Our wiring-shop customers make short leads with a crimped terminal on one end and a tinned tip on the other. Today that's two machines and a lot of handling. I want one automatic machine that takes wire off the drums behind it, cuts it, strips both ends, crimps one end, and twists, fluxes and tins the other. It has to turn out 4,500 finished leads an hour, up to 550 mm long, in stranded wire from AWG 30 to 18 and up to 3 mm over the insulation. Strip and tin up to 10 mm, in lead-free solder at 260 °C. Lengths and strip settings should change without tools.

Crimps need up to 18 kN. Keep to the usual miniature applicator fit (135.8 mm shut height, 30 mm stroke, 24 mm head) and supply one side-feed applicator with the machine. Terminals come as coils with interleaving paper, up to 390 mm across and 25 mm wide. Shops give us a 220 V single-phase 16 A outlet, 6 bar air and a space 1.3 m wide, 1.8 m deep and 1.75 m high. Two people must be able to roll it into place, so stay under 320 kg. The stop button must bring all dangerous motion to rest within half a second. Operators empty the scrap themselves, so they mustn't have to open the electrics to do it.

We'd build about 200 a year and need the factory cost under €15,000. We have the usual machine builder's shop: mills, lathes, saws, sheet-metal work, welding and a fitting bay. Nearby suppliers do castings, forgings, extrusions, mouldings, printed parts, stampings, grinding, spark erosion, heat treatment and all the common finishes. Buy standard components wherever you can.

The designer's answer:

**A lead every 0.8 s**

4,500 an hour is one lead every 0.8 s. A crank press at 187 rpm needs 0.32 s a stroke. The press and the wire line need room beside each other, and I put them 245 mm apart. That distance, and how much can happen at once, decides the layout.

| Choice | Worked at the brief's limit | Verdict |
|---|---|---|
| One wire at a time | 245 mm to the press and back at 500 mm/s takes 0.98 s | Too slow |
| Three wires | 2.4 s cycle; strokes and transfer leave 0.4 s for drawing, clamping, cutting, stripping and all acceleration | Too tight |
| Five wires, one press | 4.0 s cycle; strokes 1.6 s, transfer 522 mm in 1.0 s; 1.4 s left | Chosen |
| A press for each wire | Five applicators and five coils | Loses on cost |
| Tin after crimping | Slide and swing, there and back, add 1.05 s before any soak; about 0.3 s left | Too slow |
| Tin the next heads while the press crimps | Adds nothing to the press's path | Chosen |

So five wires run from rear to front. A clamp on a cross slide carries the cut tails to the press and indexes one pitch a stroke. Meanwhile the new heads, still on the drums' wire, are twisted, fluxed and tinned.

**Keeping 20 kN inside the press**

I size the press's frame and bearings for 20 kN; after friction its drive reaches about 19 kN. A direct air cylinder would need 18,000 N / 0.6 N/mm² = 30,000 mm², a 195 mm bore filled five times a cycle. A crank with a 15 mm throw should do it with a 0.75 kW motor, a 7.5:1 worm box and an inverter fed from single phase.

- **Torque:** 20 kN at 0.2 mm above the bottom acts on an effective lever of 2.8 mm, so 56 N m before friction. The drive peaks at 10.2 × 7.5 × 0.85 = 65 N m.
- **Bearings:** the link is 37 mm in front of the main bearing, and the rear one is 93 mm behind that. The main bearing takes 20 × 130/93 = 28 kN, against a static rating of 83 kN. The crank pin turns in a needle bearing too, with a static rating of over 40 kN.
- **Crankshaft:** the weakest section is the step to 30 mm diameter. There 8 kN × 76 mm / 2,650 mm³ gives about 230 N/mm², before the notch effect of its 0.5 mm root radius. It is case-hardening steel; its fatigue strength at that notch isn't shown, and has to be worked out before release.
- **Frame:** a cast C-frame closes the force on itself, so the table only carries and locates it. At the throat, 120 × 68 mm, 20 kN × 106 mm / 92,500 mm³ plus 2.5 gives 25 N/mm².

Crimp height is set on a dial: a 0.5 mm thread with 25 clicks, so 0.02 mm each.

**Neighbours 8 mm apart**

The punch noses are 10 mm wide and come down between wires. At 8 mm pitch, a 3 mm neighbour clears them by 8 − 5 − 1.5 = 1.5 mm. The row passes 6 mm above the anvil, and only the wire being crimped is pressed down. A sprung lifter then raises it 4.7 mm, so that the next terminal can feed under it.

**Six blades on one screw**

Five AWG 18 conductors are 4.1 mm² of copper, about 820 N to shear at 200 N/mm². A servo on a right- and left-hand screw closes both blade sets with 897 N rated and about 2,700 N peak.

The stripping blades sit 3.5 mm further out than the cutting blades. The cut therefore finishes while they still clear the wires. The clamps step back to set the strip length, and the same screw closes the outer blades to the insulation's depth. Air cylinders would be cheaper but couldn't set that depth from the screen.

**Drawing 550 mm quickly**

The feed rollers advance the tinned heads into a gripper, which draws them forward at 1.5 m/s. A screw with 10 mm lead would have to turn at 9,000 rpm for that, so the puller runs on a toothed belt, with 650 mm of travel.

**Dipping wires that lie flat**

Horizontal wires can't enter a bath endwise, so the head clamp swings down about a cross axis: 45° into flux, 90° into solder. Flexible guide tubes follow it. The wire ends lie 97 mm from the axis at z 690, so they reach z 593, 11 mm below the solder at 604. The flux cup shuttles out of the way, and a hinged blade on it skims the bath into a lift-out pan.

Tin-rich solder attacks stainless steel, so pot and pan are titanium. The skimming blade is 304 and dips in by up to 2 mm, even while the cup is parked, so it will wear, and must become titanium too.

**What 200 a year asks of each piece**

| Pieces | Material | Process, and what it asks |
|---|---|---|
| Cabinet frame | S235 | Sawn tube, welded, powder coated |
| Table | S235, 16 mm | Milled all over, nickel plated; carries the working units |
| Panels, doors, hood, cover | DC01 | Laser and bend; corner reliefs |
| Tray, apron, skimmer | 304 | Laser and bend |
| Beam, wall, most slides and brackets | 6061-T6 | Milled, mostly from two sides; anodised |
| Press frame | Ductile iron | Sand cast with one core; 3 mm stock on machined faces, 1° draft, 2° in the pockets |
| Crankshaft | 16MnCr5 | Turned, milled, case hardened, ground |
| Link and ram; gibs | 42CrMo4; CuSn12 | Milled; ram ground where it slides |
| Punches, anvils; blades | D2; M2 | Hardened, ground, forms cut by wire |
| Solder pot, dross pan; flux cup | Titanium grade 2; 316 | Milled |
| Slug hood, flag guard, paper wheel | PA12 | Powder printed, no tooling |
| Pendant housing; flux bottle; hand wheel | ABS; HDPE; bakelite | Injection, blow and compression moulded |

The cost aim keeps servos to five axes: feed, puller, cutter, head strip and transfer. Three steppers, air cylinders and plain motors do the rest. Motors, gearbox, rails, screws, bearings, cylinders, valves and controls are all bought, except the interface board.

**Building outward from the blades**

1. Weld the frame; fit feet, castors, floor, electrical plates and scrap case.
2. Hang the cutter drive under the table, lower the table on and fit the blades.
3. Add the wall, pot, flux shuttle, twister, dipper and feeder, then the beam with its puller, then the transfer.
4. Build the press and applicator aside and bolt them down on two dowels.
5. Add the reel stand, electrics, doors, panels, tray, pendant and bottle, with hood and puller cover last.

**Check against the brief**

| Target | Verdict |
|---|---|
| 4,500 leads an hour | To be tested; 1.4 s of each 4.0 s cycle is left for drawing, clamping, cutting, stripping and acceleration. Tinning has the other 2.6 s; slide and swing take 1.05 s of it, and twisting, fluxing and soak must fit in the rest |
| 550 mm leads | Met: 650 mm puller travel |
| Strip and tin 10 mm | To be tested. Stripping 10 mm takes 14 of the tail slide's 20 mm, but its 120 N leaves only 24 N to pull each slug. In tinning, 11 mm reaches the solder and, at 45°, 11.4 mm reaches the flux; with the cup's weir 2 mm lower it would be only 8.6 mm. That leaves 4.5 mm of wall above the flux, and whether the cup slops as it shuttles is part of the test |
| Wire to 3 mm | Met for feeding, with 4 mm guide bores and 5.2 mm between open feed rollers; to be tested in the supplied applicator, whose insulation crimp is 3.2 mm wide |
| AWG 30 | To be tested; jaws shut to 0.2 mm, but thin wire lies loose in the guides |
| 260 °C lead-free solder | To be tested; two 250 W heaters |
| 18 kN crimp | To be tested; frame and bearings carry 20 kN, and the drive reaches about 19 kN. At 18 kN the lever takes 50 N m, the three needle bearings about 5 N m at a friction of 0.005, and the wrist's bush 18 kN × 0.1 × 10 mm × 15/52 = 5 N m. That is 60 N m, and the drive peaks at 65 N m. A bush on the crank pin, where the link swings against the crank, would alone take about 18 kN × 0.1 × 16 mm × 67/52 = 37 N m, and stall the press |
| Applicator fit | Met in these sizes: 135.8 mm, 30 mm, slot for a 24 mm head; anvil height and lifter are open, see below |
| Coils 390 × 25 mm | Met: 436 mm discs, 28 mm apart. The paper wheel's 30 mm core at 10 rpm winds 942 mm a minute, enough at 75 leads a minute for terminals up to 12.5 mm apart |
| Tool-free settings | Met for lengths and strip settings, all on servos or steppers |
| 16 A outlet, 6 bar | Air met, as the cylinders work at 6 bar. Outlet not shown: 1,800 W / 220 V = 8.2 A takes a power factor of 1, but the drives' rectifiers draw more; their true current and peaks must be worked out |
| 1.3 × 1.8 × 1.75 m | Met without the guards, with doors and drawer shut: 1.16 × 1.605 × 1.555 m |
| Under 320 kg | Met without the guards: 275 kg dry, on castors rated 120 kg each; 45 kg is left for the guards |
| Stop in 0.5 s | To be tested; drives brake at once and lose torque after 0.3 s |
| Scrap without opening the electrics | Met: a 7 litre drawer through the rear panel |
| €15,000 | Not costed; one press, shared stock parts and few servos serve it, while the guards, and three moulds at 200 a year, count against it |

The model lacks the guards and the bath's lid.

Trade-offs I accept, all but the first and third:

- **Open working zone:** guarding is missed, as blades, press and bath can be reached from the tray side, and from the left, the rear and above. Before release interlocked guards must close all of these, locked until the dangerous motion has stopped, and the bath needs a lid that leaves room for the parked skimming blade, as it stays hot when the guards are opened; their room and cost are still to be worked out.
- **Shortest lead:** about 45 mm, because the tail clamp grips 36 mm from the cut so that the wire bends gently down to the anvil.
- **Other applicators:** they fit the press, but must put their anvil 29 mm above the bed and lift the crimped lead themselves. The buyer has yet to say whether the customers' own do; if not, the whole press must be adjustable in height, as raising the bed alone would change the shut height, and it needs its own lifter.
- **Missing wires:** the optical sensor sees one wire and the measuring wheel another. The rest are only noticed by the press's force sensor at the crimp.
- **Straightener:** its upper rollers are locked with a key when the wire size changes.

design.py (build123d, millimetres) builds the pieces and their assembly, and ends with product, the parts list, where each made piece names the folder of its shop programs. Its other words: bodies: what moves as one, the first standing still; joins: how the copies of a body hold; joints: a tree, each at 0 in the pose drawn; stops: copies that meet at the end of a range; loops: pins that close a linkage; couples: gears, screws, belts and cables; followers: pushed along until they touch; springs: their two ends; cables: drawn only; order: each copy with the way it comes from, and how far; show: about six seconds of the product at work; along: threaded on before the wire is fixed; carries: the load of its use; yearly: how many are made in a year; spec: the ratings, loads, sizes and flows of such a product; drives: what moves each axis; tools: tool points with their payload; harnesses: wires and cables with their ends, holds and runs, cut to length. Part 1 of 15:

FILE: design.py
"""Five-wire machine that cuts and strips leads, crimps their tails, and twists, fluxes and tins their heads."""

import math
from functools import cache, wraps
from typing import NamedTuple

from build123d import *


class Span(NamedTuple):
    """The room that a block takes in the machine."""

    x0: float
    x1: float
    y0: float
    y1: float
    z0: float
    z1: float

    x = property(lambda s: (s.x0 + s.x1) / 2)
    y = property(lambda s: (s.y0 + s.y1) / 2)
    z = property(lambda s: (s.z0 + s.z1) / 2)
    dx = property(lambda s: s.x1 - s.x0)
    dy = property(lambda s: s.y1 - s.y0)
    dz = property(lambda s: s.z1 - s.z0)
    corner = property(lambda s: Pos(s.x0, s.y0, s.z0))

    def but(self, **sides):
        return self._replace(**sides)


def about(middle, size):
    return middle - size / 2, middle + size / 2


X, Y, Z = Vector(1, 0, 0), Vector(0, 1, 0), Vector(0, 0, 1)
CUT = Mode.SUBTRACT

# ======================================================================== Sizes
# The origin is on the floor under the cabinet's front left corner. The wires run from the rear to the front.
CABINET = 800
SKIN, EDGE_BREAK = 1.5, 0.2
TABLE_Z = 570
WIRE_X, WIRE_Z = 450, 690
WIRES, WIRE_PITCH, WIRE_BORE = 5, 8, 4
WIRE_ROW = [(k - (WIRES - 1) / 2) * WIRE_PITCH for k in range(WIRES)]
CUT_Y = 480  # plane of the cutting blades and of the crimp
WALL_X0, WALL_X1, WALL_TOP = 520, 532, 814
PRESS_X = 205

# Socket screws: pitch, clearance hole, cap head, button head, key, counterbore
THREADS = {3: (0.5, 3.4, 5.5, 5.7, 2.5, 6.5), 4: (0.7, 4.5, 7, 7.6, 3, 8), 5: (0.8, 5.5, 8.5, 9.5, 4, 10),
           6: (1, 6.6, 10, 10.5, 5, 11), 8: (1.25, 9, 13, 14, 6, 15), 10: (1.5, 11, 16, 17.5, 8, 18)}

S235, DC01, C45, CRMO = "mild steel S235", "steel DC01", "steel C45", "alloy steel 42CrMo4"
ALU, INOX, JAW_STEEL, D2, HSS = "aluminium 6061-T6", "stainless steel 304", "stainless steel 420", "tool steel D2", "high-speed steel M2"
WHITE, PALE, SLATE, PRESS_GREY = "#f1f2f3 paint", "#e2e8eb paint", "#1d2830 paint", "#e3e4e0 paint"
BRONZE, CASE_STEEL, TOOL_PAINT = "bronze CuSn12", "case-hardening steel 16MnCr5", "#cdb79a paint"
BLACK, SILVER, BLUED, BRIGHT, BRUSHED = "black anodised", "aluminium", "blackened steel", "ground steel", "stainless steel"


# ---- Catalogue units
class Guide(NamedTuple):
    width: float
    height: float
    pitch: float
    screw: str
    sink: float
    top: float  # of the carriage, above the rail's foot
    gap: float
    block_width: float
    block_length: float
    holes_along: float
    holes_across: float


MINI_12 = Guide(12, 8, 25, "M3x12", 4.5, 13, 3, 27, 34.7, 15, 20)
MINI_15 = Guide(15, 10, 40, "M3x12", 4.5, 16, 4, 32, 58.8, 25, 25)
RAIL_15 = Guide(15, 15, 60, "M4x16", 5.3, 28, 4.3, 34, 61.4, 26, 26)
SERVO_FLANGE, SERVO_LENGTH, SERVO_SPIGOT, SERVO_CIRCLE, SERVO_SHAFT, SERVO_SHAFT_LENGTH = 60, 100, 50, 70, 14, 30  # servo 60
FK_PILOT, FK_FLANGE, FK_CIRCLE = 34, 42, 42  # FK 10
BALL_SCREW_D, JOURNAL_D, JOURNAL_LENGTH, DRIVE_END_D, DRIVE_END = 12, 10, 36, 8, 51  # screw end 10
NUT_D, NUT_LENGTH, NUT_FLANGE, NUT_CIRCLE = 24, 30, 10, 32
NOSE_FACE, NOSE_WALL, MOTOR_FACE, MOTOR_WALL, AXIS_HEIGHT, BRACKET_FLOOR = 12, 20, 93, 10, 32, 12  # servo bracket, from the screw's shoulder
NEMA17, NEMA17_HOLES, NEMA17_SPIGOT, NEMA17_LENGTH = 42.3, 31, 22, 48
NEMA23, NEMA23_HOLES, NEMA23_SPIGOT, NEMA23_LENGTH, NEMA23_LONG, NEMA23_BRAKE = 56.4, 47.14, 38.1, 56, 76, 40
COMPACT_BODY, ROD_SHOULDER, HEAD_ROD_SHOULDER, ROD_STUD, PAD_STUD = 35, 4.5, 6, 7, 4  # the body is this much longer than the stroke; a stud stands this far out of the tapped rod
SHORT_STROKE = 10  # of the cylinders of the chopper and the pinch roller
# bore: body, hole pitch, length less stroke, rod, its shoulder before the body, its inside thread, and that thread's depth
COMPACT = {12: (27.5, 16, COMPACT_BODY, 6, ROD_SHOULDER, 3, 8), 16: (29, 18, COMPACT_BODY, 8, ROD_SHOULDER, 4, 10), 25: (40, 26, 39, 10, HEAD_ROD_SHOULDER, 6, 12)}
BEARINGS = {"688": (8, 16, 5), "6001": (12, 28, 8)}
SEAT_PRESS, JOURNAL_PRESS = 0.01, 0.008  # interference of the outer and the inner rings
DOWEL_SLOT_PLAY, DOWEL_SLOT_ROOM = 0.02, 3  # of a pin in its slot: across, and toward the other pin
SEAT_RELIEF = 0.5  # under a face that must not bear beside a seat
CIRCLIPS = {8: (7.6, 0.8, 1.5, 3.2), 12: (11.5, 1, 1.8, 3.3)}  # DIN 471, shaft: groove, thickness, ring, lug
SENSOR_LENGTH, SHOULDER_LENGTH, WASHER_T = 30, 16, 1
BUFFER_D, BUFFER_LENGTH = 10, 10
RIVET_NUT_D, RIVET_NUT_HEAD, RIVET_NUT_LENGTH = 7, 9, 12  # M5, countersunk
ENCODER_D, ENCODER_LENGTH, ENCODER_PILOT, ENCODER_SEAT, ENCODER_CIRCLE, ENCODER_SHAFT, ENCODER_REACH = 38, 34, 20, 5, 30, 6, 15  # shaft encoder 38

# ---- Cabinet
MIDDLE = (CABINET / 2, CABINET / 2, 0)
FRAME_Z, TUBE, TUBE_WALL, RAIL_HEIGHT = 98, 40, 2, 30  # tubes
TABLE = Span(SKIN, CABINET - SKIN, SKIN, CABINET - SKIN, TABLE_Z - 16, TABLE_Z)
POST_CAP = Span(SKIN, SKIN + TUBE, SKIN, SKIN + TUBE, TABLE.z0 - 10, TABLE.z0)
POST = POST_CAP.but(z0=FRAME_Z, z1=POST_CAP.z0)
FRAME_RAIL = Span(POST.x1, CABINET - POST.x1, POST.y0, POST.y1, FRAME_Z, FRAME_Z + RAIL_HEIGHT)
TOP_RAIL = FRAME_RAIL.but(z0=TABLE.z0 - RAIL_HEIGHT, z1=TABLE.z0)
BEARER = Span(POST.x1, CABINET - POST.x1, *about(160, 80), FRAME_Z + 4, FRAME_Z + 10)
FLOOR = Span(*about(CABINET / 2, 713), *about(CABINET / 2, 713), BEARER.z1, BEARER.z1 + SKIN)
FOOT_PLATE = Span(SKIN, SKIN + 96, -46, 60, FRAME_Z - 15, FRAME_Z)
FOOT_Y, FOOT_D, STUD_TOP = -24, 82, 144
CASTOR_X, CASTOR_WHEEL, CASTOR_TRAIL, CASTOR_HEIGHT, CASTOR_SWIVEL = 85, 75, 24, 98, 215
RIM_Z, RIM_Y = 610, 443  # the panels rise round the back of the table
PANEL_INSETS, PANEL_SCREW_Z, PANEL_SCREW_XS = {"Front panel": 18, "Right panel": 32, "Rear panel": 18, "Left panel": 32}, 320, (60, 400, 740)
DOOR = Span(-1, 15, 216, 742, FRAME_RAIL.z1 + 2, TOP_RAIL.z0 - 4)
DOOR_PIVOT, DOOR_PIN, DOOR_SWING = (8, 226), 6, 112
LOCK_Y, LOCK_Z = 715, 335
KEEPER = Span(6, 22, DOOR.y1 - 6, CABINET - POST.y1, LOCK_Z - 14, LOCK_Z + 30)
VENT_HOLE, VENT_PITCH, FAN_HOLES = 7.5, 16.5, 82.5
FRONT_VENT, SIDE_VENT = (675, 0, 361), (0, 130, 193)
BREAKER = Span(-3, 0, 92, 138, 343, 419)
HOSE_HOLE, HOSE_CLIP = (563, 0, 469), (719, 0, 239)
SWITCH_PACKING, SWITCH_SINK = 8, 5
DOOR_MAGNET = Span(*about(DOOR.x0 + SKIN + SWITCH_PACKING + 6.5, 13), *about(678, 36), *about(TOP_RAIL.z0 - SWITCH_PACKING - 13, 26))
INTERLOCK = DOOR_MAGNET.but(x0=DOOR_MAGNET.x1 + 2.5, x1=DOOR_MAGNET.x1 + 15.5)  # face to face with its magnet
INTERLOCK_HOLES, EARTH_SEAT, EARTH_LUGS = 22, 2.6, 2
LIFTING_HOLES = about(CABINET / 2, 660), about(CABINET / 2, 676)  # M10, for eye bolts in the table
SCRAP_SHEET, SCRAP_FOOT, SCRAP_SEAM = 1, 16, 0.1
SCRAP_CASE = Span(346, 546, 436, CABINET - SKIN - 0.5, FRAME_RAIL.z1 + 2.5, 240)  # shut to the cabinet, open through the rear panel
SCRAP_FLOOR = Span(*about(SCRAP_CASE.x, SCRAP_CASE.dx + 4), SCRAP_CASE.y0, SCRAP_CASE.y1, FLOOR.z1, SCRAP_CASE.z0 - SCRAP_SHEET)  # inside its hat section
SCRAP_BIN = Span(*about(SCRAP_CASE.x, SCRAP_CASE.dx - 3), SCRAP_CASE.y0 + 4, CABINET, SCRAP_CASE.z0, 232)
BIN_LAP, BIN_GRIP = 8, (18, 10)  # of the front over the panel; the lip's reach and drop

# ---- Tray, apron, beam, wall, hood and cover
TRAY_SHEET = 1.2
TRAY = Span(-23, WALL_X0 - 1, -180, 440, TABLE_Z, 652)
TRAY_RIM_X, TRAY_KNEE_X, TRAY_LIP_Z, TRAY_BACK_X = -45, 470, 638, 160
TRAY_BACK = Span(TRAY_RIM_X, TRAY_BACK_X, TRAY.y1 + 0.1, TRAY.y1 + 0.1 + TRAY_SHEET, TRAY.z0 + 3 * TRAY_SHEET, TRAY.z1)
APRON = Span(140, TRAY.x1, 225, 418, TABLE_Z, 650)
APRON_KNEE_Z, APRON_TOP_X, APRON_TOP_Y = 603, 190, 283
HIP_SEAM, TOP_SEAM = 0.65, 0.85  # the sheets meet at their inner edges, and the weld fills the vee
COVER = Span(376, 586, -615, -0.5, 577, 793)
COVER_SKIRT_Z, COVER_R = 709, 6
HOOD = Span(WALL_X0 - 2, CABINET, 0, CABINET, TABLE_Z, 819)
HOOD_OPENING, HOOD_R, HOOD_SKIRT_Z = (256, 682), 3, 780
BEAM = Span(WALL_X0, WALL_X1, COVER.y0 + SKIN, 474, TABLE_Z, WALL_TOP)
WALL = BEAM.but(y0=BEAM.y1 + 0.5, y1=HOOD.y1 - SKIN)
BRACE = Span(WALL_X1, 615, SKIN, SKIN + 12, TABLE_Z, WALL_TOP)
CLEAT = Span(HOOD.x1 - SKIN - 20, HOOD.x1 - SKIN, 200, 240, TABLE_Z, TABLE_Z + 20)
CLEAT_PITCH, HOOD_SCREW_Z = 440, 800

# ---- Press
SHUT_HEIGHT, STROKE, LINK_LENGTH, WORM_RATIO = 135.8, 30, 52, 7.5  # miniature applicator standard
BED_Z, CRANK_Z, RAM_Y = 655, 895, 478
RAM_FACE_Z = BED_Z + SHUT_HEIGHT + STROKE
WRIST_Z = CRANK_Z + STROKE / 2 - LINK_LENGTH
PRESS = Span(*about(PRESS_X, 120), 462, 690, TABLE_Z, 945)
PRESS_HEAD = PRESS.but(y0=470, y1=618, z0=835)
THROAT_Y, LINK_ROOM_Y, LINK_ROOM = 550, 500, 80
CAST_STOCK, CAST_DRAFT, POCKET_DRAFT, PRESS_WEB = 3, 1, 2, 32
OIL_CHAMBER, CORED_BORE, CUP_WIDTH, THRUST_WASHER, OIL_WAY_Z = 58, 30, 20, 1, CRANK_Z + 20
PRESS_DOWELS = [(PRESS_X, y, TABLE_Z) for y in (490, 665)]  # each between two bolts
WEB_HOLES = [(PRESS.x0, y, z) for y, z in ((500, 611), (650, 620), (635, 705), (592, 785))]
BOLSTER = PRESS.but(x0=130, x1=270, y1=538, z0=BED_Z - 12, z1=BED_Z)
MAIN_JOURNAL, MAIN_SEAT, MAIN_WIDTH, REAR_JOURNAL, REAR_SEAT = 40, 50, 30, 30, 37  # NK40/30 takes 28 kN and HK3020 8 kN
CRANK_PIN, LINK_SEAT, WRIST_PIN, WRIST_SEAT = 32, 42, 20, 24  # NK32/20 on the crank pin; bush ISO 4379 on the wrist pin, 50 N/mm2 at 20 kN
CRANK_DISC, DISC_OFFSET, CRANK_WEB, CRANK_PIN_LENGTH, LINK_WIDTH, BIG_EYE, SMALL_EYE = 56, 6, 11.5, 20.5, 20, 24, 16
CUP_PRESS, ROOT_R = 0.04, 0.5  # interference of the drawn cup and the wrist's bush; radius at the roots of hardened journals
LINK_OIL_WAY = 6
RAM = Span(*about(PRESS_X, 64), 443, 463, 833, 950)
GIB = Span(PRESS_X + 26, PRESS_X + 56, 435, PRESS_HEAD.y0, PRESS_HEAD.z0, PRESS_HEAD.z1)
CLAW = Span(*about(PRESS_X, 96), 460, 498, RAM_FACE_Z - 12, RAM.z0)
T_SLOT = Span(*about(PRESS_X, 26), CLAW.y0, CLAW.y1, RAM_FACE_Z - 6.05, RAM_FACE_Z)  # for the applicator's head
WORM_Y, WORM_CENTRES, WORM_FEET, WORM_FLANGE, WORM_HUB, WORM_BORE = 665, 50, 60, 80, 92, 25  # worm box 050
MOTOR_X, MOTOR_Z, MOTOR_D, MOTOR_HEIGHT = PRESS_X + WORM_CENTRES, CRANK_Z + WORM_FLANGE, 140, 167
HAND_WHEEL_D, HAND_WHEEL_HEIGHT, HAND_WHEEL_ROOF = 112, 33, 28
MOTOR_BOSS_XS, MOTOR_BOSS_ZS = about(0, 58), about(83, 52)
GEARBOX_PLATE = Span(PRESS.x0 - 8, PRESS.x0, 572, 730, 838, 950)
WORM_SIDE, WORM_PAD, WORM_SPIGOT, WORM_CIRCLE = 43.5, 82, 70, 85  # worm box 050
WORM_FOOT, WORM_FOOT_HOLE, WORM_FOOT_PITCH = 7, 8.5, (70, 80)  # worm box 050: its feet have plain holes
FLAG_R, FLAG_T, FLAG_GUARD_HEIGHT, FLAG_GUARD_FOOT, FLAG_NOTCH, SENSOR_GAP = 32, 8, 21, 16, 9, 1
PRESS_COVER = Span(PRESS.x0 - SKIN, 314, 428, 568, 842, 957)
COVER_STAY = Span(PRESS.x1, PRESS_COVER.x1 - SKIN - 1, PRESS_COVER.y0 + SKIN, 520, 850, 950)
SIDE_PLATE = Span(PRESS_COVER.x0 - 2, PRESS_COVER.x0, 445, 560, 856, 944)
COUNTER = Span(266, 290, PRESS_COVER.y0 - 2, PRESS_COVER.y0, 845, 873)
OIL_CUP = (172, 536, PRESS.z1)
OIL_WELL = Span(RAM.x1 - 3, RAM.x1 + 9, *about(RAM.y, 10), GIB.z1 - 4, GIB.z1)
OILERS = [(x, y, PRESS_COVER.z1) for x, y in ((RAM.x0 - 5, RAM.y), (PRESS_X, RAM_Y), (RAM.x1 + 5, RAM.y))]  # over the gibs and the link
FORCE_SENSOR = Span(PRESS.x1, PRESS.x1 + 15, *about(THROAT_Y + 12, 17), *about(745, 40))
JET_BLOCK = Span(184, 214, PRESS_COVER.y0 + SKIN, 442, 826, 856)
JET_X, JET_Y, JET_Z, JET_PIPE = 202, 380, 834, 8

# ---- Applicator
CRIMP_Z = WIRE_Z - 6  # the row of wires passes over the terminal strip, and only the one at the anvil is pressed down
PUNCH_NOSE, PUNCH_SHOULDER_Z = 10, 725  # the noses come down between the neighbouring wires
TOOL_BASE = Span(150, 250, 462, 536, BED_Z, BED_Z + 12)
TOOL_LEDGE, TOOL_LEDGE_Z, TOOL_STOP_Y = 5, BED_Z + 6, 528  # the claws hold the base by its edges; the fixed one stops it at the rear
FIXED_CLAW = Span(BOLSTER.x0 + 2, TOOL_BASE.x0 + TOOL_LEDGE - 0.5, 466, BOLSTER.y1, BED_Z, TOOL_BASE.z1 - 1)
CLAMP_CLAW = Span(TOOL_BASE.x1 - TOOL_LEDGE + 0.5, BOLSTER.x1 - 1, 470, 520, BED_Z, TOOL_BASE.z1)
CLAW_PLAY, CLAW_HEEL, CLAW_RELIEF = 0.05, 4, 0.5
TOOL_BODY = Span(175, 235, 465, TOOL_BASE.y1, TOOL_BASE.z1, 767)
TOOL_HEAD_Z, TOOL_THROAT_Y = 712, 505
TOOL_RAM = Span(*about(PRESS_X, 24), 465, 494, 730, 796.5)
DIAL_D, DIAL_T, DIAL_GAP, DIAL_TICKS, DIAL_TURNS = 36, 9, 1.5, 25, 2  # each tick clicks, and is 0.02 of crimp height
HEAD_THREAD, HEAD_PITCH, HEAD_THREAD_LENGTH, HEAD_PILOT, HEAD_SHANK = 14, 0.5, 10, 12, 21
DETENT_DEPTH, CLICK, FLUTE_D, DIAL_LOCK_DEPTH = 17.5, 0.2, 3.2, 6.5
TOOL_CAP = TOOL_BODY.but(y0=460.5, y1=TOOL_BODY.y0, z0=TOOL_HEAD_Z)
FEED_WING = Span(112, TOOL_BODY.x0, 487, TOOL_THROAT_Y, TOOL_HEAD_Z, 775)
WING_FOOT = FEED_WING.but(x0=TOOL_BODY.x0 - 8, y0=FEED_WING.y1, y1=528)
TOOL_GAP = 0.3  # along the wire, between a punch and the anvil or shear that it passes
PUNCH_SEAT, PUNCH_PLAY = 16, 0.05  # width in the ram; the blades are ground narrower by half the play that they have over the anvils
STRIKER = Span(*about(PRESS_X, PUNCH_SEAT - PUNCH_PLAY), 468.5, 471 + TOOL_GAP, CRIMP_Z + STROKE + 2, 765)
PRESSER = Span(*about(PRESS_X, PUNCH_NOSE), STRIKER.y0 - 3, STRIKER.y0, STRIKER.z0 - 0.5, 728)
LIFTER_FORK, WIRE_ARCH = STRIKER.but(y0=459, y1=461.5, z0=CRIMP_Z + STROKE, z1=PRESSER.z1 + 4), 5
CONDUCTOR_PUNCH = STRIKER.but(y0=475, y1=CUT_Y, z0=CRIMP_Z + STROKE - 2)
INSULATION_STEPS, PUNCH_SCREW_Z = (14.8, 15.2, 15.6, 14.4), 742  # across the flats of the cam that sets the insulation crimp
INSULATION_PUNCH = CONDUCTOR_PUNCH.but(y0=STRIKER.y1, y1=CONDUCTOR_PUNCH.y0, z1=STRIKER.z1 - INSULATION_STEPS[0])
CONDUCTOR_CRIMP, INSULATION_CRIMP, DIE_PLAY = 2.2, 3.2, 0.1  # widths
ANVIL = Span(*about(PRESS_X, 18), 471, CUT_Y, TOOL_BASE.z1, CRIMP_Z)
ANVIL_JOINT = CONDUCTOR_PUNCH.y0 - TOOL_GAP
DIE_HOLDER = Span(190, 235, TOOL_BASE.y0, 494, TOOL_BASE.z1, CRIMP_Z - 6)
SHEAR_WAY, SHEAR_PLAY = Span(*about(PRESS_X, 16), 464, ANVIL.y0, DIE_HOLDER.z0, DIE_HOLDER.z1), 0.04  # the play sets the cutting gap at the anvil
SHEAR = Span(*about(PRESS_X, SHEAR_WAY.dx - 0.1), *about(SHEAR_WAY.y, SHEAR_WAY.dy - SHEAR_PLAY), CRIMP_Z - 13.5, CRIMP_Z + 4)
SHEAR_ROOM, SHEAR_SPRING_Z = SHEAR.z0 - TOOL_BASE.z1, TOOL_BASE.z1 + 13  # the shear stays free at the dial's lowest setting
LIFTER = Span(*about(PRESS_X, 11), 457.6, 462.6, TOOL_BASE.z1 - 2, WIRE_Z - 1.3)  # its top lies 0.1 under the face of the tail clamp's jaw
LIFTER_NOSE, LIFTER_FOOT, LIFTER_STROKE = DIE_HOLDER.but(x1=220, y0=455.5), 14, LIFTER.z1 - CRIMP_Z
LIFTER_WAY = Span(*about(PRESS_X, LIFTER.dx + 0.1), *about(LIFTER.y, LIFTER.dy + 0.1), DIE_HOLDER.z0, DIE_HOLDER.z1)
LEAD_IN_SLOPE = math.tan(math.radians(30))  # of the edges of lifter and rest over which a terminal is drawn back
LIFTER_SPRING_Z = LIFTER.z0 - 6.5, LIFTER.z0 + 12
SHEAR_PIN, SHEAR_STROKE, CARRIER_SLOT, SHEAR_EDGE = (DIE_HOLDER.x0, SHEAR.y, SHEAR.z0 + 4), 2, 0.6, 1
STRIPPER = Span(200, DIE_HOLDER.x1, CUT_Y + 2.5, CUT_Y + 12.5, DIE_HOLDER.z1, 696)
TRACK = Span(108, DIE_HOLDER.x0, TOOL_BASE.y0, 504, TOOL_BASE.z1, CRIMP_Z)
WIRE_REST = Span(164, LIFTER.x0 - 0.3, TOOL_BASE.y0 - 3, TOOL_BASE.y0, TOOL_BASE.z1, LIFTER.z1 - 0.1)
TRACK_FENCE_Y, TRACK_EDGE_Y, TRACK_EDGE_Z = 466.2, 488, TRACK.z1 + 0.5
DRAG_PLATE = Span(112, 146, 466.5, TRACK.y1, TRACK.z1, TRACK_EDGE_Z + 6)
DRAG_XS, DRAG_Y, DRAG_LEAD_IN, DRAG_LEAD_ANGLE = about(DRAG_PLATE.x, 20), 492, 1, 20
DRAG_TAB = Span(116, 130, 455, DRAG_PLATE.y0, DRAG_PLATE.z1 - 3, DRAG_PLATE.z1)
FEED_CAM = Span(TOOL_RAM.x0 - 10, TOOL_RAM.x0, 481, 489, 732, 790)
CAM_RISE, CAM_SCREW_ZS = 4, (772, 780)  # the screws lie above the track of the lever's nose
LEVER_X, LEVER_Z, LEVER_NOSE_Z, PAWL_Z, LEVER_Y = 160, 768, 738, CRIMP_Z + 15, (479, 486)
LEVER_PIVOT_LENGTH, END_PLAY, PIVOT_SETTING, FEED_STOP_Z, FEED_STOP_LENGTH = 10, 0.1, 2.5, 715.5, 35
PIVOT_SLOT = Span(*about(LEVER_X, 4.5 + 2 * PIVOT_SETTING), FEED_WING.y0, FEED_WING.y1, *about(LEVER_Z, 4.5))
LEVER_HUB = FEED_WING.y0 - LEVER_Y[0] - END_PLAY / 2
FEED_SPRING_X, FEED_SPRING_Y, FEED_SPRING_Z = (LEVER_X - 37, LEVER_X - 7), 481.5, 726
PAWL_Y, PAWL_BLADE, PAWL_COIL_R, PAWL_LEG_ANGLE = 466.5, 2.5, 7.5, -60
PAWL_HUB = LEVER_Y[0] - PAWL_Y - END_PLAY / 2
PAWL_REACH, PAWL_POINT, PAWL_GROOVE = 9, 0.8, 0.8  # the point goes into the carrier's holes, from 1.5 up, and stays left of the crimped wires

# ---- Cutter
BLADE_TRAVEL, BLADE_LEAD, BLADE_PITCH, BLADE_T, BLADE_WIDTH = 13, 4, 14, 2, 52
CUT_TIP, STRIP_TIP, BLADE_BACK, BLADE_SCREW = 6, 9.5, 34, 28  # from the wires' axis, open
VEE, VEE_ROOT, BEVEL, BLADE_LEAD_IN = 3.5, 0.3, 50, (0.3, 1)
BLADE_GAP, BLOCK_WALL, BUSH_PLAY = 0.05, 3.5, 0.03
BLADE_YS = [CUT_Y - BLADE_GAP / 2 + k * BLADE_PITCH for k in (-1, 0, 1)]  # sliding faces of the upper blades
BLADE_BLOCK = Span(*about(WIRE_X, BLADE_WIDTH), BLADE_YS[0], BLADE_YS[2] + BLOCK_WALL, WIRE_Z + 22, WIRE_Z + 40)
BLADE_SLOTS = [BLADE_BLOCK.but(y0=y - BLADE_T, y1=y, z1=WIRE_Z + BLADE_BACK) for y in BLADE_YS[1:]]
BLADE_LEDGE = BLADE_BLOCK.but(y0=BLADE_YS[0] - BLADE_T + 0.2, z0=WIRE_Z + BLADE_BACK)  # seat of the front blade, level with the slots' floors
BLADE_KEY, BLADE_KEY_AT, BLADE_KEY_PLAY = 4, 30.5, 0.02  # a pin through the block centres all three blades
BLADE_NOTCH = Span(*about(WIRE_X, BLADE_KEY + BLADE_KEY_PLAY), BLADE_LEDGE.y0 - 1, BLADE_BLOCK.y1, WIRE_Z + BLADE_KEY_AT - 3, BLADE_BLOCK.z1)
CUTTER_ROD, ROD_XS, NUT_PASSAGE = 12, about(WIRE_X, 80), 44
BRIDGE = Span(*about(WIRE_X, 104), *about(CUT_Y, 38), BLADE_BLOCK.z1, 750)
BLADE_GUARD = BRIDGE.but(y0=BRIDGE.y0 - SKIN, y1=BRIDGE.y0, z0=707)
BLADE_SLIDER = BRIDGE.but(z0=606, z1=2 * WIRE_Z - BLADE_BLOCK.z1)
CUTTER_GUIDE = Span(*about(WIRE_X, 108), CUT_Y - AXIS_HEIGHT, CUT_Y + AXIS_HEIGHT, TABLE.z0 - 40, TABLE.z0)
CUTTER_YOKE = BRIDGE.but(z0=462, z1=462 + NUT_LENGTH)
CUTTER_SHOULDER_Z, CUTTER_THREAD = 442, 207
HANGER = Span(*about(WIRE_X, 64), CUTTER_GUIDE.y0 - 15, CUTTER_GUIDE.y0, CUTTER_SHOULDER_Z - MOTOR_FACE, TABLE.z0 - 1)
SCRAP_DUCT = Span(*about(WIRE_X, 60), CUTTER_GUIDE.y1, CUTTER_GUIDE.y1 + 40, SCRAP_BIN.z1 + 2.5, TABLE.z0 - 0.5)
TWIST_SLOT = Span(SCRAP_DUCT.x0 + 2, SCRAP_DUCT.x1 - 2, SCRAP_DUCT.y0 + 2, SCRAP_DUCT.y0 + 28, TABLE.z0, TABLE_Z)
SCREW_SHIELD = Span(*about(WIRE_X, 60), CUT_Y, CUT_Y + 31, TABLE_Z, TABLE_Z + TRAY_SHEET)
SLUG_HOOD, SLUG_HOOD_WALL = Span(380, BLADE_BLOCK.x0 - 1, 461.5, 499.5, TABLE_Z, WIRE_Z), 1.5
SLUG_NOZZLE, SLUG_JET_YS = Span(WALL_X0 - 12, WALL_X0, 465.5, 498, *about(WIRE_Z - 17, 26)), about(CUT_Y, 21)

# ---- Transfer and tail clamp, standing with the first wire at the anvil
CLAMP_X = PRESS_X - WIRE_ROW[0]
TRANSFER_TRAVEL, TAIL_TRAVEL, JAW_STROKE = (-34, WIRE_X - CLAMP_X), 20, 10
SERRATION_PITCH = 1.5
TAIL_REACH = 2  # makes up for the length that a wire loses as it is pressed down to the anvil
TRANSFER_Y, TRANSFER_Z, TRANSFER_SHOULDER_X, TRANSFER_THREAD, TRANSFER_LEAD = 268, TABLE_Z + AXIS_HEIGHT, 535, 345, 10
TRANSFER_RAIL_X, TRANSFER_RAIL_YS, TRANSFER_RAIL = 345, (312, 408), 340
BUFFER_GAP, STOP_GAP = 1, 3  # beyond each end of its travel the transfer meets a buffer, and then a hard stop
CARRIAGE = Span(210, WALL_X0 - TRANSFER_TRAVEL[1] - STOP_GAP, 286.5, 426, TABLE_Z + MINI_15.top, TABLE_Z + MINI_15.top + 8)
TRANSFER_NUT_BLOCK = Span(242, 242 + NUT_LENGTH, *about(TRANSFER_Y, 36), *about(TRANSFER_Z, 32))
END_SUPPORT = Span(TRANSFER_SHOULDER_X - TRANSFER_THREAD - 12, TRANSFER_SHOULDER_X - TRANSFER_THREAD, *about(TRANSFER_Y, 32), TABLE_Z, TRANSFER_Z + 16)
LEFT_BUFFER, RIGHT_BUFFER = Vector(END_SUPPORT.x1, TRANSFER_Y, TRANSFER_NUT_BLOCK.z0 - 1), Vector(WALL_X0, 296, CARRIAGE.z1 + 6)
BUFFER_FACES = LEFT_BUFFER.X - TRANSFER_TRAVEL[0] + BUFFER_LENGTH + BUFFER_GAP, RIGHT_BUFFER.X - TRANSFER_TRAVEL[1] - BUFFER_LENGTH - BUFFER_GAP
STOP_NOSE = TRANSFER_NUT_BLOCK.but(x0=END_SUPPORT.x1 - TRANSFER_TRAVEL[0] + STOP_GAP, x1=BUFFER_FACES[0], z0=TRANSFER_Z - 10)
TAIL_RAIL_X, SHORT_RAIL, TAIL_BLOCK_Y, TAIL_SCREW_X, TAIL_SCREW_Z, TAIL_LEAD = 226, 95, 393.5, 266, 617, 8
TAIL_MOTOR_PLATE = Span(*about(TAIL_SCREW_X, 42), 354, 362, CARRIAGE.z1, TAIL_SCREW_Z + 21)
TAIL_SLIDE = Span(*about(TAIL_RAIL_X, 34), 375, 458, CARRIAGE.z1 + MINI_15.top, CARRIAGE.z1 + MINI_15.top + 8)
TAIL_LUG = Span(TAIL_SLIDE.x1, 280, 398, 408, TAIL_SLIDE.z0, TAIL_SCREW_Z + 12)
CLAMP_BAR = Span(148, 275, 420, 452, 660, 680)
CLAMP_HEAD = Span(192, 265, 410, 450, 712, 785)
FIXED_JAW = Span(198, 272, 426, 452, CLAMP_BAR.z1, WIRE_Z - 1.2)
GRIP = FIXED_JAW.but(y1=444)  # it ends 20 before the presser, so that a wire bends gently down to the anvil; the lifter brings it back
MOVING_JAW = Span(198, 266, 414, FIXED_JAW.y1 + 3, WIRE_Z + 9, WIRE_Z + 19)
COMB, COMB_ROOT = Span(*about(CLAMP_X, 46), MOVING_JAW.y1 - 2, MOVING_JAW.y1, MOVING_JAW.z0 - 6, MOVING_JAW.z0), 1.1
CLAMP_CYLINDER, CLAMP_HOSES = (255, 420), (174, 444)
JAW_PIN_XS, JAW_PIN_D, JAW_PIN_LENGTH, JAW_PIN_SEAT, JAW_BUSH_D, JAW_BUSH_LENGTH = about(CLAMP_X, 32), 8, 65, 7, 15, 45
CHUTE = Span(272, SLUG_HOOD.x0 - 1, 461, 475, 674, 699)
EJECT_AT, EJECT_REBATE = 125, CHUTE.but(y1=468, z0=WIRE_Z - 2.5)  # the transfer brings the finished leads before the jets
EJECT_RAMP = 12, 5  # length and rise of the lead-in that picks up a drooping terminal
EJECT_BOSS = Span(322, CHUTE.x1, CHUTE.y1, CHUTE.y1 + 8, *about(WIRE_Z, 12))
CHOPPER = Span(330, CHUTE.x1, *about(469.5, 29), TABLE_Z, TABLE_Z + 30)
KNIFE_RAKE, KNIFE_PLAY = 15, 0.04
CHUTE_LEG_XS, CHUTE_SCREW_XS, CHUTE_BEND_XS, CHUTE_GROOVE, CHUTE_R, CHUTE_FOOT = (350, 376), (335, 343), (304.5, 371), 4.4, 40, 6
CHOP_THROAT = Span(*about(CHUTE_BEND_XS[1], 5), *about(CHOPPER.y, 11), CHOPPER.z0, CHOPPER.z1)
KNIFE = Span(CHOPPER.x0 + ROD_SHOULDER, CHOP_THROAT.x0, *about(CHOPPER.y, 16), *about(CHOPPER.z, 10))
KNIFE_WAY = Span(CHOPPER.x0, CHOPPER.x1, *about(KNIFE.y, KNIFE.dy + KNIFE_PLAY), *about(KNIFE.z, KNIFE.dz + KNIFE_PLAY))
SCRAP_SLOT = Span(362, CUTTER_GUIDE.x0 - 2, *about(CUT_Y, 36), TABLE.z0, TABLE_Z)
SLUG_JET = (WALL_X1, SLUG_JET_YS[0], SLUG_NOZZLE.z)  # port of the slug nozzle

# ---- Twister
TWIST_Y, TWIST_X, TWIST_TRAVEL, PAD_STROKE = 515, 600, 12, 5
TWIST_MODULE, TWIST_TEETH, TWIST_RAIL_Z = 1, 18, WIRE_Z + 32
TWIST_BAR = Span(WIRE_X - 18, TWIST_X + 32, *about(TWIST_Y, 28), WIRE_Z + 15, WIRE_Z + 27)
TWIST_TOWER = Span(*about(TWIST_X, 34), TWIST_BAR.y0, TWIST_BAR.y1, TWIST_BAR.z1, TWIST_RAIL_Z + 17)
TWIST_PLATE = Span(WALL_X1, 655, TWIST_BAR.y0 - MINI_15.top - 10, TWIST_BAR.y0 - MINI_15.top, *about(WIRE_Z, 90))
SENSOR_STEP = TWIST_PLATE.but(x0=630, y1=TWIST_PLATE.y0 + 3)  # seat of the home sensor's nut
TWIST_PAD = Span(*about(WIRE_X, 60), *about(TWIST_Y, 10), WIRE_Z + PAD_STROKE + 0.1, WIRE_Z + PAD_STROKE + 3.1)
RACK_LENGTH, RACK_WIDTH, RACK_GAPS, PINION_HUB, BACKLASH = 64, 8, 14, (15, 20), 0.08

# ---- Head strip slide and dipper
DIP_Y, HEAD_TRAVEL, FLUX_ANGLE, TIN_ANGLE = 577, (-15, 55), 45, 90
STRIP_X, STRIP_Z, STRIP_SHOULDER_Y, STRIP_THREAD, STRIP_LEAD = WALL_X1 + AXIS_HEIGHT, 783, 600, 122, 4
STRIP_RAIL, STRIP_RAIL_Y, STRIP_RAIL_Z, STRIP_BLOCK_Y = 160, 625, 730, 600
STRIP_CARRIAGE = Span(WALL_X1 + RAIL_15.top, WALL_X1 + RAIL_15.top + 10, DIP_Y - 30, 630, 660, 750)
STRIP_NUT_BLOCK = Span(*about(STRIP_X, 36), 497, 497 + NUT_LENGTH, TWIST_TOWER.z1 + 2, STRIP_Z + 20)
NUT_NECK = STRIP_NUT_BLOCK.but(y1=556, z1=STRIP_Z - 22)
NUT_FOOT = Span(STRIP_CARRIAGE.x1, NUT_NECK.x1, STRIP_CARRIAGE.y0 - 1.5, STRIP_CARRIAGE.y1, 720, STRIP_CARRIAGE.z1 + 2.5)
QUILL = Span(490, STRIP_CARRIAGE.x0, *about(DIP_Y, 40), *about(WIRE_Z, 40))
DIP_BRACKET = Span(STRIP_CARRIAGE.x1, STRIP_CARRIAGE.x1 + 58, *about(DIP_Y, 57), *about(WIRE_Z, 57))
DIP_BRACKET_WALL, DIP_PASSAGE, QUILL_LIP = 8, 24, 3
DIP_HEAD = Span(424, 486, DIP_Y - 30, DIP_Y + 10, WIRE_Z - 10, WIRE_Z + 26.5)
DIP_EAR_X, DIP_SHAFT_D, DIP_FLAG_R = 474, 12, 12
HEAD_JAW = Span(*about(WIRE_X, 41.8), *about(DIP_HEAD.y, 13.8), WIRE_Z - WIRE_BORE / 2 + JAW_STROKE + 0.2, DIP_HEAD.z1 - HEAD_ROD_SHOULDER)  # shuts to 0.2 over the floor of the wires' ways
NOZZLE_Y, NOZZLE_D, NOZZLE_SEAT = CUT_Y + 22, 5, 8
FERRULE_D, FERRULE_LENGTH, FEED_TUBE_CREST = 6, 6, (665, WIRE_Z + 38)

# ---- Solder pot and flux shuttle
POT = Span(368, 503, 557, 658, 580, 608)
BATH = Span(409, 495, 575, 640, 589, POT.z1)
DROSS_WELL, POT_DAM, PROBE_D, PROBE_LENGTH = BATH.but(x0=380, x1=BATH.x0 - 4), POT.but(x1=377, z1=POT.z1 + 3.8), 4, 45
DROSS_PAN = Span(DROSS_WELL.x0 + 0.5, DROSS_WELL.x1 - 1.5, *about(BATH.y, BATH.dy - 1), DROSS_WELL.z0 + SEAT_RELIEF, POT.z1 + 1.5)
PAN_RIM = DROSS_PAN.but(x0=POT_DAM.x1 + 1, x1=DROSS_PAN.x, z0=POT.z1)
BEACH = DROSS_PAN.but(x0=BATH.x0 + 3, x1=428, z0=600)
SOLDER_Z, HEATER_YS, HEATER_Z, POT_EAR = 604, (566, 649), 594, 6
POT_FEET = (392, 485), (POT.y0 - 6, POT.y1 + 6)
POT_CASE, CASE_FOOT = Span(POT.x0 - 6, WALL_X0 - 7, POT.y0 - 14, POT.y1 + 14, TABLE_Z, POT.z1 + 4), 13  # inside
POT_GUARD = Span(322, POT.x0 + 3, *about(POT.y, POT_CASE.dy + 3), TABLE_Z, POT_CASE.z1 + 1.5)
BATH_MOUTH = Span(POT_DAM.x1, BATH.x1 + 3, *about(BATH.y, BATH.dy + 6), POT.z1, POT_GUARD.z1)
EARTH_PILLAR, TABLE_EARTH, RING_T, SPRING_WASHER = 30, (334, 655, TABLE_Z), 1, 0.5
CUT_OUT, POT_EARTH = ((POT.x0, y, POT.z0 + 17) for y in about(POT.y, 42))
FLUX_STROKE = 100
FLUX_CUP = Span(*about(WIRE_X + FLUX_STROKE, 60), 546, 582, 615, 634)
FLUX_CELLS, FLUX_CELL, FLUX_WEIR_Z = 7, 6.5, 629.5
DOSING_VALVE = Span(688, 712, 490, 530, TABLE_Z, TABLE_Z + 26)
CUP_LUG_Z, FLUX_RAIL, FLUX_RAIL_X = 622, 150, 610
SKIMMER_LUG = Span(FLUX_CUP.x0 - 19, FLUX_CUP.x, *about(FLUX_CUP.y, 22), FLUX_CUP.z0, CUP_LUG_Z)
SKIMMER_PIVOT, SKIMMER_PIN, SKIMMER_LIFT = (FLUX_CUP.x0 - 8, FLUX_CUP.y, SKIMMER_LUG.z), 4, 18
SKIMMER_BLADE = Span(BATH.x1 - 9, BATH.x1 - 9 + TRAY_SHEET, *about(BATH.y, BATH.dy - 6), SOLDER_Z - 2, CUP_LUG_Z + 1.65)  # it hangs on the head of an M3 button screw
SKIMMER_FOOT = 3, 1  # width, and height under the edge
FLUX_RISER = Span(638.5, 673.5, *about(FLUX_CUP.y, 28), TABLE_Z + MINI_12.top, CUP_LUG_Z + 8)
FLUX_ROD = (FLUX_RISER.x0 + 6, 600, 600)
FLUX_BRACKET_X = FLUX_ROD[0] + ROD_SHOULDER + COMPACT_BODY + FLUX_STROKE

# ---- Feeder and straightener
FEED_Y, ROLLER_D, PINCH_STROKE = 762, 30, 5
FEED_Z, PINCH_Z = WIRE_Z + ROLLER_D / 2 + 0.2, WIRE_Z - ROLLER_D / 2 - PINCH_STROKE
FEED_CHEEK = Span(408, 420, *about(FEED_Y, 56), TABLE_Z, 724)
FEED_PLATE = FEED_CHEEK.but(x0=480, x1=492)
PINCH_YOKE = Span(FEED_CHEEK.x1 + 0.2, FEED_PLATE.x0 - 0.2, *about(FEED_Y, 24), 643.5, PINCH_Z + 9)
PINCH_AXLE, AXLE_SLOT_PLAY = 8, 0.6
AXLE_SLOT = PINCH_YOKE.but(y0=FEED_Y - PINCH_AXLE / 2, y1=FEED_Y + PINCH_AXLE / 2 + AXLE_SLOT_PLAY, z0=PINCH_Z - PINCH_AXLE / 2)
FEED_BASE = Span(FEED_CHEEK.x1, FEED_PLATE.x0, FEED_CHEEK.y0, FEED_CHEEK.y1, TABLE_Z, PINCH_YOKE.z0 - ROD_SHOULDER - COMPACT_BODY - SHORT_STROKE)
IDLE_WIDTH, PINCH_TYRE, STRAIGHTENER_D, STRAIGHTENER_PITCH = 44, 3, 26, 20
FEED_ARM = FEED_PLATE.but(y0=FEED_PLATE.y1, y1=978, z0=640)
STRAIGHTENER = [(825 + STRAIGHTENER_PITCH * k, WIRE_Z + (12.5 if k % 2 else -12.5)) for k in range(5)]
SETTING_BAR = Span(468, FEED_PLATE.x1, *about(STRAIGHTENER[2][0], 80), FEED_PLATE.z1, FEED_PLATE.z1 + 8)
SETTING_X, SETTING_SCREW, AXLE_COLLAR = 476.5, 30, 14
MEASURING_Y, MEASURING_D = 935, 25.5  # 80 mm of wire a turn
JOCKEY_LEVER = Span(472, FEED_PLATE.x0 - 0.3, MEASURING_Y - 9, 972, 661, 685)
JOCKEY_PIVOT, JOCKEY_COLLAR, JOCKEY_SPRING_D, SPRING_RECESS = (FEED_PLATE.x0, 965, 668), 15, 6, 1.5
JOCKEY_SEAT = Span(468, FEED_PLATE.x0, *about(938, 24), FEED_ARM.z0, FEED_ARM.z0 + 9)
INLET_BLOCK = Span(FEED_BASE.x0, FEED_BASE.x1, 960, 970, 677, 716)
KNOT_EAR, KNOT_SWING, KNOT_SENSOR_AT, KNOT_RECESS = 6, 7, (WIRE_X - 14, WIRE_Z + 15), 2.5
KNOT_PLATE = Span(*about(WIRE_X, INLET_BLOCK.dx - 2 * KNOT_EAR - 0.6), INLET_BLOCK.y1 + SHOULDER_LENGTH - 6, INLET_BLOCK.y1 + SHOULDER_LENGTH, 669, INLET_BLOCK.z1)
KNOT_PIVOT, KNOT_STOP = (KNOT_PLATE.y, KNOT_PLATE.z0 + 4), (WIRE_X + 14, INLET_BLOCK.y1, WIRE_Z + 13)
KNOT_SPRING = [(WIRE_X, y, WIRE_Z + 11) for y in (INLET_BLOCK.y1 - KNOT_RECESS, KNOT_PLATE.y0 + KNOT_RECESS)]
KNOT_LEDGE_Y = KNOT_PIVOT[0] + Vector(0, -KNOT_PLATE.dy / 2, KNOT_PLATE.z1 - KNOT_PIVOT[1]).rotate(Axis.X, KNOT_SWING).Y
WIRE_GUIDE_YS = (FEED_CHEEK.y0 + 5, FEED_CHEEK.y1 - 5)
SENSOR_BRIDGE = Span(FEED_CHEEK.x0, FEED_PLATE.x1, FEED_CHEEK.y0, FEED_CHEEK.y1 + 15, FEED_CHEEK.z1, FEED_CHEEK.z1 + 10)

# ---- Puller
GRIPPER_Y, PULL_TRAVEL, FINGER_STROKE = 340, (-546, 104), 5
PULL_RAIL, PULL_RAIL_Y, PULL_RAIL_Z = 740, 95, 668
PULLEY_Y, IDLER_Y, BELT_X, BELT_Z = 440, -500, 512, 764
BELT_PITCH, BELT_WIDTH, PULLEY_TEETH, BELT_BACK, BELT_LAND, BELT_TOOTH = 5, 10, 20, 0.6, 0.42, 1.2  # T5
PULLEY_R = BELT_PITCH * PULLEY_TEETH / (2 * math.pi)
PULL_CARRIAGE = Span(WALL_X0 - MINI_15.top - 6, WALL_X0 - MINI_15.top, GRIPPER_Y - 85, GRIPPER_Y + 15, PULL_RAIL_Z - 16.5, BELT_Z - PULLEY_R - BELT_BACK)
CARRIAGE_STEP_Y = GRIPPER_Y - 20
BELT_CLAMP = Span(PULL_CARRIAGE.x0, BELT_X + BELT_WIDTH / 2, PULL_CARRIAGE.y0, PULL_CARRIAGE.y0 + 40, PULL_CARRIAGE.z1, PULL_CARRIAGE.z1 + 7)
GRIPPER = Span(472, PULL_CARRIAGE.x0, *about(GRIPPER_Y, 30), *about(WIRE_Z, 48))
FINGER = Span(425, GRIPPER.x0 - 1, GRIPPER_Y - 7, GRIPPER.y1, WIRE_Z + FINGER_STROKE + 0.1, WIRE_Z + FINGER_STROKE + 6.1)
TENSION_STRIP = Span(WALL_X0 - 4, WALL_X0, *about(IDLER_Y, 96), 668, 686)
BELT_GUARD = Span(502.5, WALL_X0 - 0.5, BEAM.y0 + 3, PULLEY_Y + 21, 741, 785)
GUARD_EYE, GUARD_RELIEF, GUARD_GAP = 33, 4, 3
GUARD_EDGE_Z, GUARD_FLOOR_Y, GUARD_SCREW_YS, GUARD_SCREW_Z = 759, -345, (-570, -260, 60, 380), 770
TENSION_SCREW_YS = about(IDLER_Y, 74)
GRIPPER_WAY, TRANSFER_WAY = BEAM.but(y0=55, y1=110, z0=687, z1=701), BEAM.but(y0=335, y1=390, z0=TABLE.z0, z1=651)

# ---- Reel stand, strip guide and paper wheel
REEL_X, REEL_Z, REEL_D, REEL_YS, DISC_T = 3, 1337, 436, (480, 508), 3
REEL_DISH = [(REEL_D / 2 - 14, 0), (REEL_D / 2 - 9, 3), (REEL_D / 2, 3)]  # the rim is dished outward
HUB_D, SPINDLE_D, SPINDLE_Y = 82, 14, 335
REEL_POST, POST_D = (57, 550), 20
REEL_ARM = Span(REEL_X - 16, REEL_POST[0] + 18, *about(REEL_POST[1], 32), *about(REEL_Z, 32))
PAPER_X, PAPER_Z, PAPER_D, PAPER_GROOVE, PAPER_FLANGES = -84, 852, 156, 30, (4, 3)  # front and rear flange
PAPER_Y, PAPER_WIDTH = (sum(REEL_YS) - PAPER_GROOVE) / 2 - PAPER_FLANGES[0], PAPER_GROOVE + sum(PAPER_FLANGES)  # the groove lies in the reel's plane
PAPER_ARM = Span(PAPER_X - 40, 122, PAPER_Y + PAPER_WIDTH + 4, PAPER_Y + PAPER_WIDTH + 8, *about(PAPER_Z, 65))
PAPER_BLOCK = Span(*about(REEL_POST[0], 32), PAPER_ARM.y1, REEL_ARM.y1, *about(PAPER_Z, 36))
CLUTCH_D, CLUTCH_BODY, CLUTCH_STEM, CLUTCH_LENGTH, CLUTCH_WEB, CLUTCH_GAP = 20, 14, 8, 26, 4, 2
UPRIGHT = Span(79, 104, 446, 456, TABLE_Z, 925)
UPRIGHT_SLOT = (764, 890)
GUIDE_ARM = Span(24, UPRIGHT.x1, UPRIGHT.y1, UPRIGHT.y1 + 6, 841, 862)
GUIDE_ARM_DROP = 186
GUIDE_X, GUIDE_TOP, GUIDE_R, GUIDE_WIDTH = 10, 915, 70, 42
GUIDE_CHEEK_Y = (GUIDE_ARM.y1, GUIDE_ARM.y1 + 3)
STRIP_SENSOR = Span(4, 24, GUIDE_CHEEK_Y[0] - 12, GUIDE_CHEEK_Y[0], 962, 992)

STRIP_WINDOW, STRIP_WINDOW_D, GUIDE_PIN_D = (GUIDE_X, GUIDE_CHEEK_Y[0], STRIP_SENSOR.z0 + 8), 9, 8
GUIDE_PIN = (GUIDE_X + TRAY_SHEET - GUIDE_PIN_D / 2, GUIDE_CHEEK_Y[0], 958)
PAPER_GUIDE = (-14, GUIDE_CHEEK_Y[0], 962)
RISER = Span(87, 137, 640, 690, TABLE_Z, 915)
LAMP_FOOT, LAMP_Z = (366, 520), 700

# ---- Pendant
PENDANT_AT, PENDANT_TURN, PENDANT_TILT = (-149, 346, 805), -13, 42
PENDANT = Span(-131, 131, -106, 106, -62, 0)  # its face lies on z = 0
PENDANT_R, PENDANT_EDGE_R, PENDANT_DRAFT, PENDANT_WALL, PENDANT_BACK = 22, 4, 1, 3, 3
INSERT_D, INSERT_LENGTH, PILLAR_LENGTH, PILLAR_STUD = 6, 10, 45, 8  # M5
SCREEN = Span(-98, 98, -52, 88, 0, 5)
BUTTON_XS, BUTTON_Y, BUTTON_HOLE = (-76, 0, 76), -79, 16.2  # 16 hole
PENDANT_ARM, PENDANT_SWEEP, PENDANT_POST_D = Span(-142, -8, *about(464, 20), 592, 612), 13, 32  # the arm is swept forward about its foot
PENDANT_POST = tuple(Vector(PENDANT_ARM.x1, PENDANT_ARM.y) - (X * PENDANT_ARM.dx).rotate(Axis.Z, PENDANT_SWEEP))[:2]
PENDANT_FOOT = Span(PENDANT_ARM.x1, 0, RIM_Y + 1, RIM_Y + 61, 550, 614)

# ---- Flux bottle
BOTTLE_X, BOTTLE_Y = 842, 18
BOTTLE = Span(*about(BOTTLE_X, 72), *about(BOTTLE_Y, 72), 1025, 1148)
BOTTLE_HOLDER = Span(*about(BOTTLE_X, 42), *about(BOTTLE_Y, 42), 997, BOTTLE.z0)
BOTTLE_POST = Span(*about(BOTTLE_X, 30), *about(BOTTLE_Y, 30), 500, BOTTLE_HOLDER.z0 + 8)
POST_SPACER = BOTTLE_POST.but(x0=CABINET, x1=BOTTLE_POST.x0, z1=TABLE_Z)
POST_SCREW_ZS = (508, 532)
BOTTLE_WALL, NECK_D, NECK_LENGTH, NECK_PITCH, NECK_SEAL, FILLER_D, FILLER_HEIGHT = 2, 24, 6.5, 2, 6.5, 20, 13
FLUX_VALVE, SIGHT_TUBE_Z = (784, -16, 802), 903

# ---- Electrics and air
BACKPLATE = Span(300, 325, 130, 750, FLOOR.z1, TABLE.z0)
DRIVE_ROW_Z, DIN_Z = 440, 232
DUCT_ZS, DUCT_WIDTH, DUCT_DEPTH, DUCT_PITCH = about(DIN_Z, 200), 40, 60, 25
MAINS_LANE, CONTROL_LANE = BACKPLATE.x0 - 22, BACKPLATE.x0 - 34  # x of the two looms in the ducts
SERVO_DRIVE_YS, INVERTER_Y, STEPPER_DRIVER_YS = [85 + 50 * k for k in range(5)], 355, (615, 660, 705)
DIN_YS, CABLE_SLOTS, CABLE_SLOT_Z = (215, 740), ((140, 230), (240, 385), (395, 500), (595, 725)), 536
BOARD, BOARD_R, BOARD_Y, BOARD_STANDOFF = Span(*about(0, 140), *about(0, 90), 0, 1.6), 2, 185, 8  # about its own middle
POWER_PLUG_X, PLUG_X, PLUG_YS = -60, 8, (-36, -14, -3, 38)  # rows of plugs: sensors, controller's inputs, its outputs, valves
CHANNEL_XS = [PLUG_X + 12.5 * (k - 3.5) for k in range(8)]
MAINS_ENTRY, AIR_ENTRY, AIR_UNIT = (150, CABINET, 170), (560, CABINET, 430), (670, CABINET, 430)
VALVES, VALVE_PITCH = 8, 19
VALVE_JOBS = ["gripper", "tail clamp", "pinch", "lower pad", "upper pad", "head clamp", "flux shuttle", "jet"]
MANIFOLD = Span(*about(692, 184), 80, 140, TABLE_Z, TABLE_Z + 25)
PLATE_BACK = BACKPLATE.x0 + 2
# The servo drives (50 free above and below) and the inverter (100) stand on a plate of their own behind the backplate, in the fan's draught.
DRIVE_PLATE, DRIVE_PLATE_FLANGE = Span(PLATE_BACK, PLATE_BACK + 20, 56, 400, 172, 448), 20
SERVO_ROW_Z, DRIVE_LOOM_Z, DRIVE_TIE_YS = 356, 198, {"drive 5": 336, "drive 2": 176}
DRIVE_LANE, STOP_LANE, STOP_LOOM_Z = DRIVE_PLATE.x1 + 9, DRIVE_PLATE.x1 + 70, 465  # the mains loom is tied to the plate under the drives; the stop loom over them, before their heat sinks
DUCT_WINDOW_Y, DUCT_WINDOW = 435, (44, 26)  # here the looms pass through the ducts' floors and the backplate
BRAKE_RESISTOR, RESISTOR_EAR = Span(PLATE_BACK, PLATE_BACK + 20, *about(587, 40), *about(DIN_Z, 140)), 15
DUMP_VALVE, DUMP_COIL = Span(PLATE_BACK, PLATE_BACK + 40, *about(STEPPER_DRIVER_YS[1], 60), *about(418, 50)), 45

# ---- Fittings and ways of the hoses
FITTING_LENGTH, ELBOW_HEIGHT, PORT_DEPTH, LONG_STUD, TWIN_PITCH = 17, 8.5, 6, 10, 10
WALL_PORTS = [(WALL_X0, y, WALL_TOP - 6) for y in (498, 512, 583, 597)]
JET_PORT, JET_ENTRY = (JET_BLOCK.x1, JET_BLOCK.y0 + 8.2, JET_Z - 3), (284, 480, PRESS_COVER.z1)
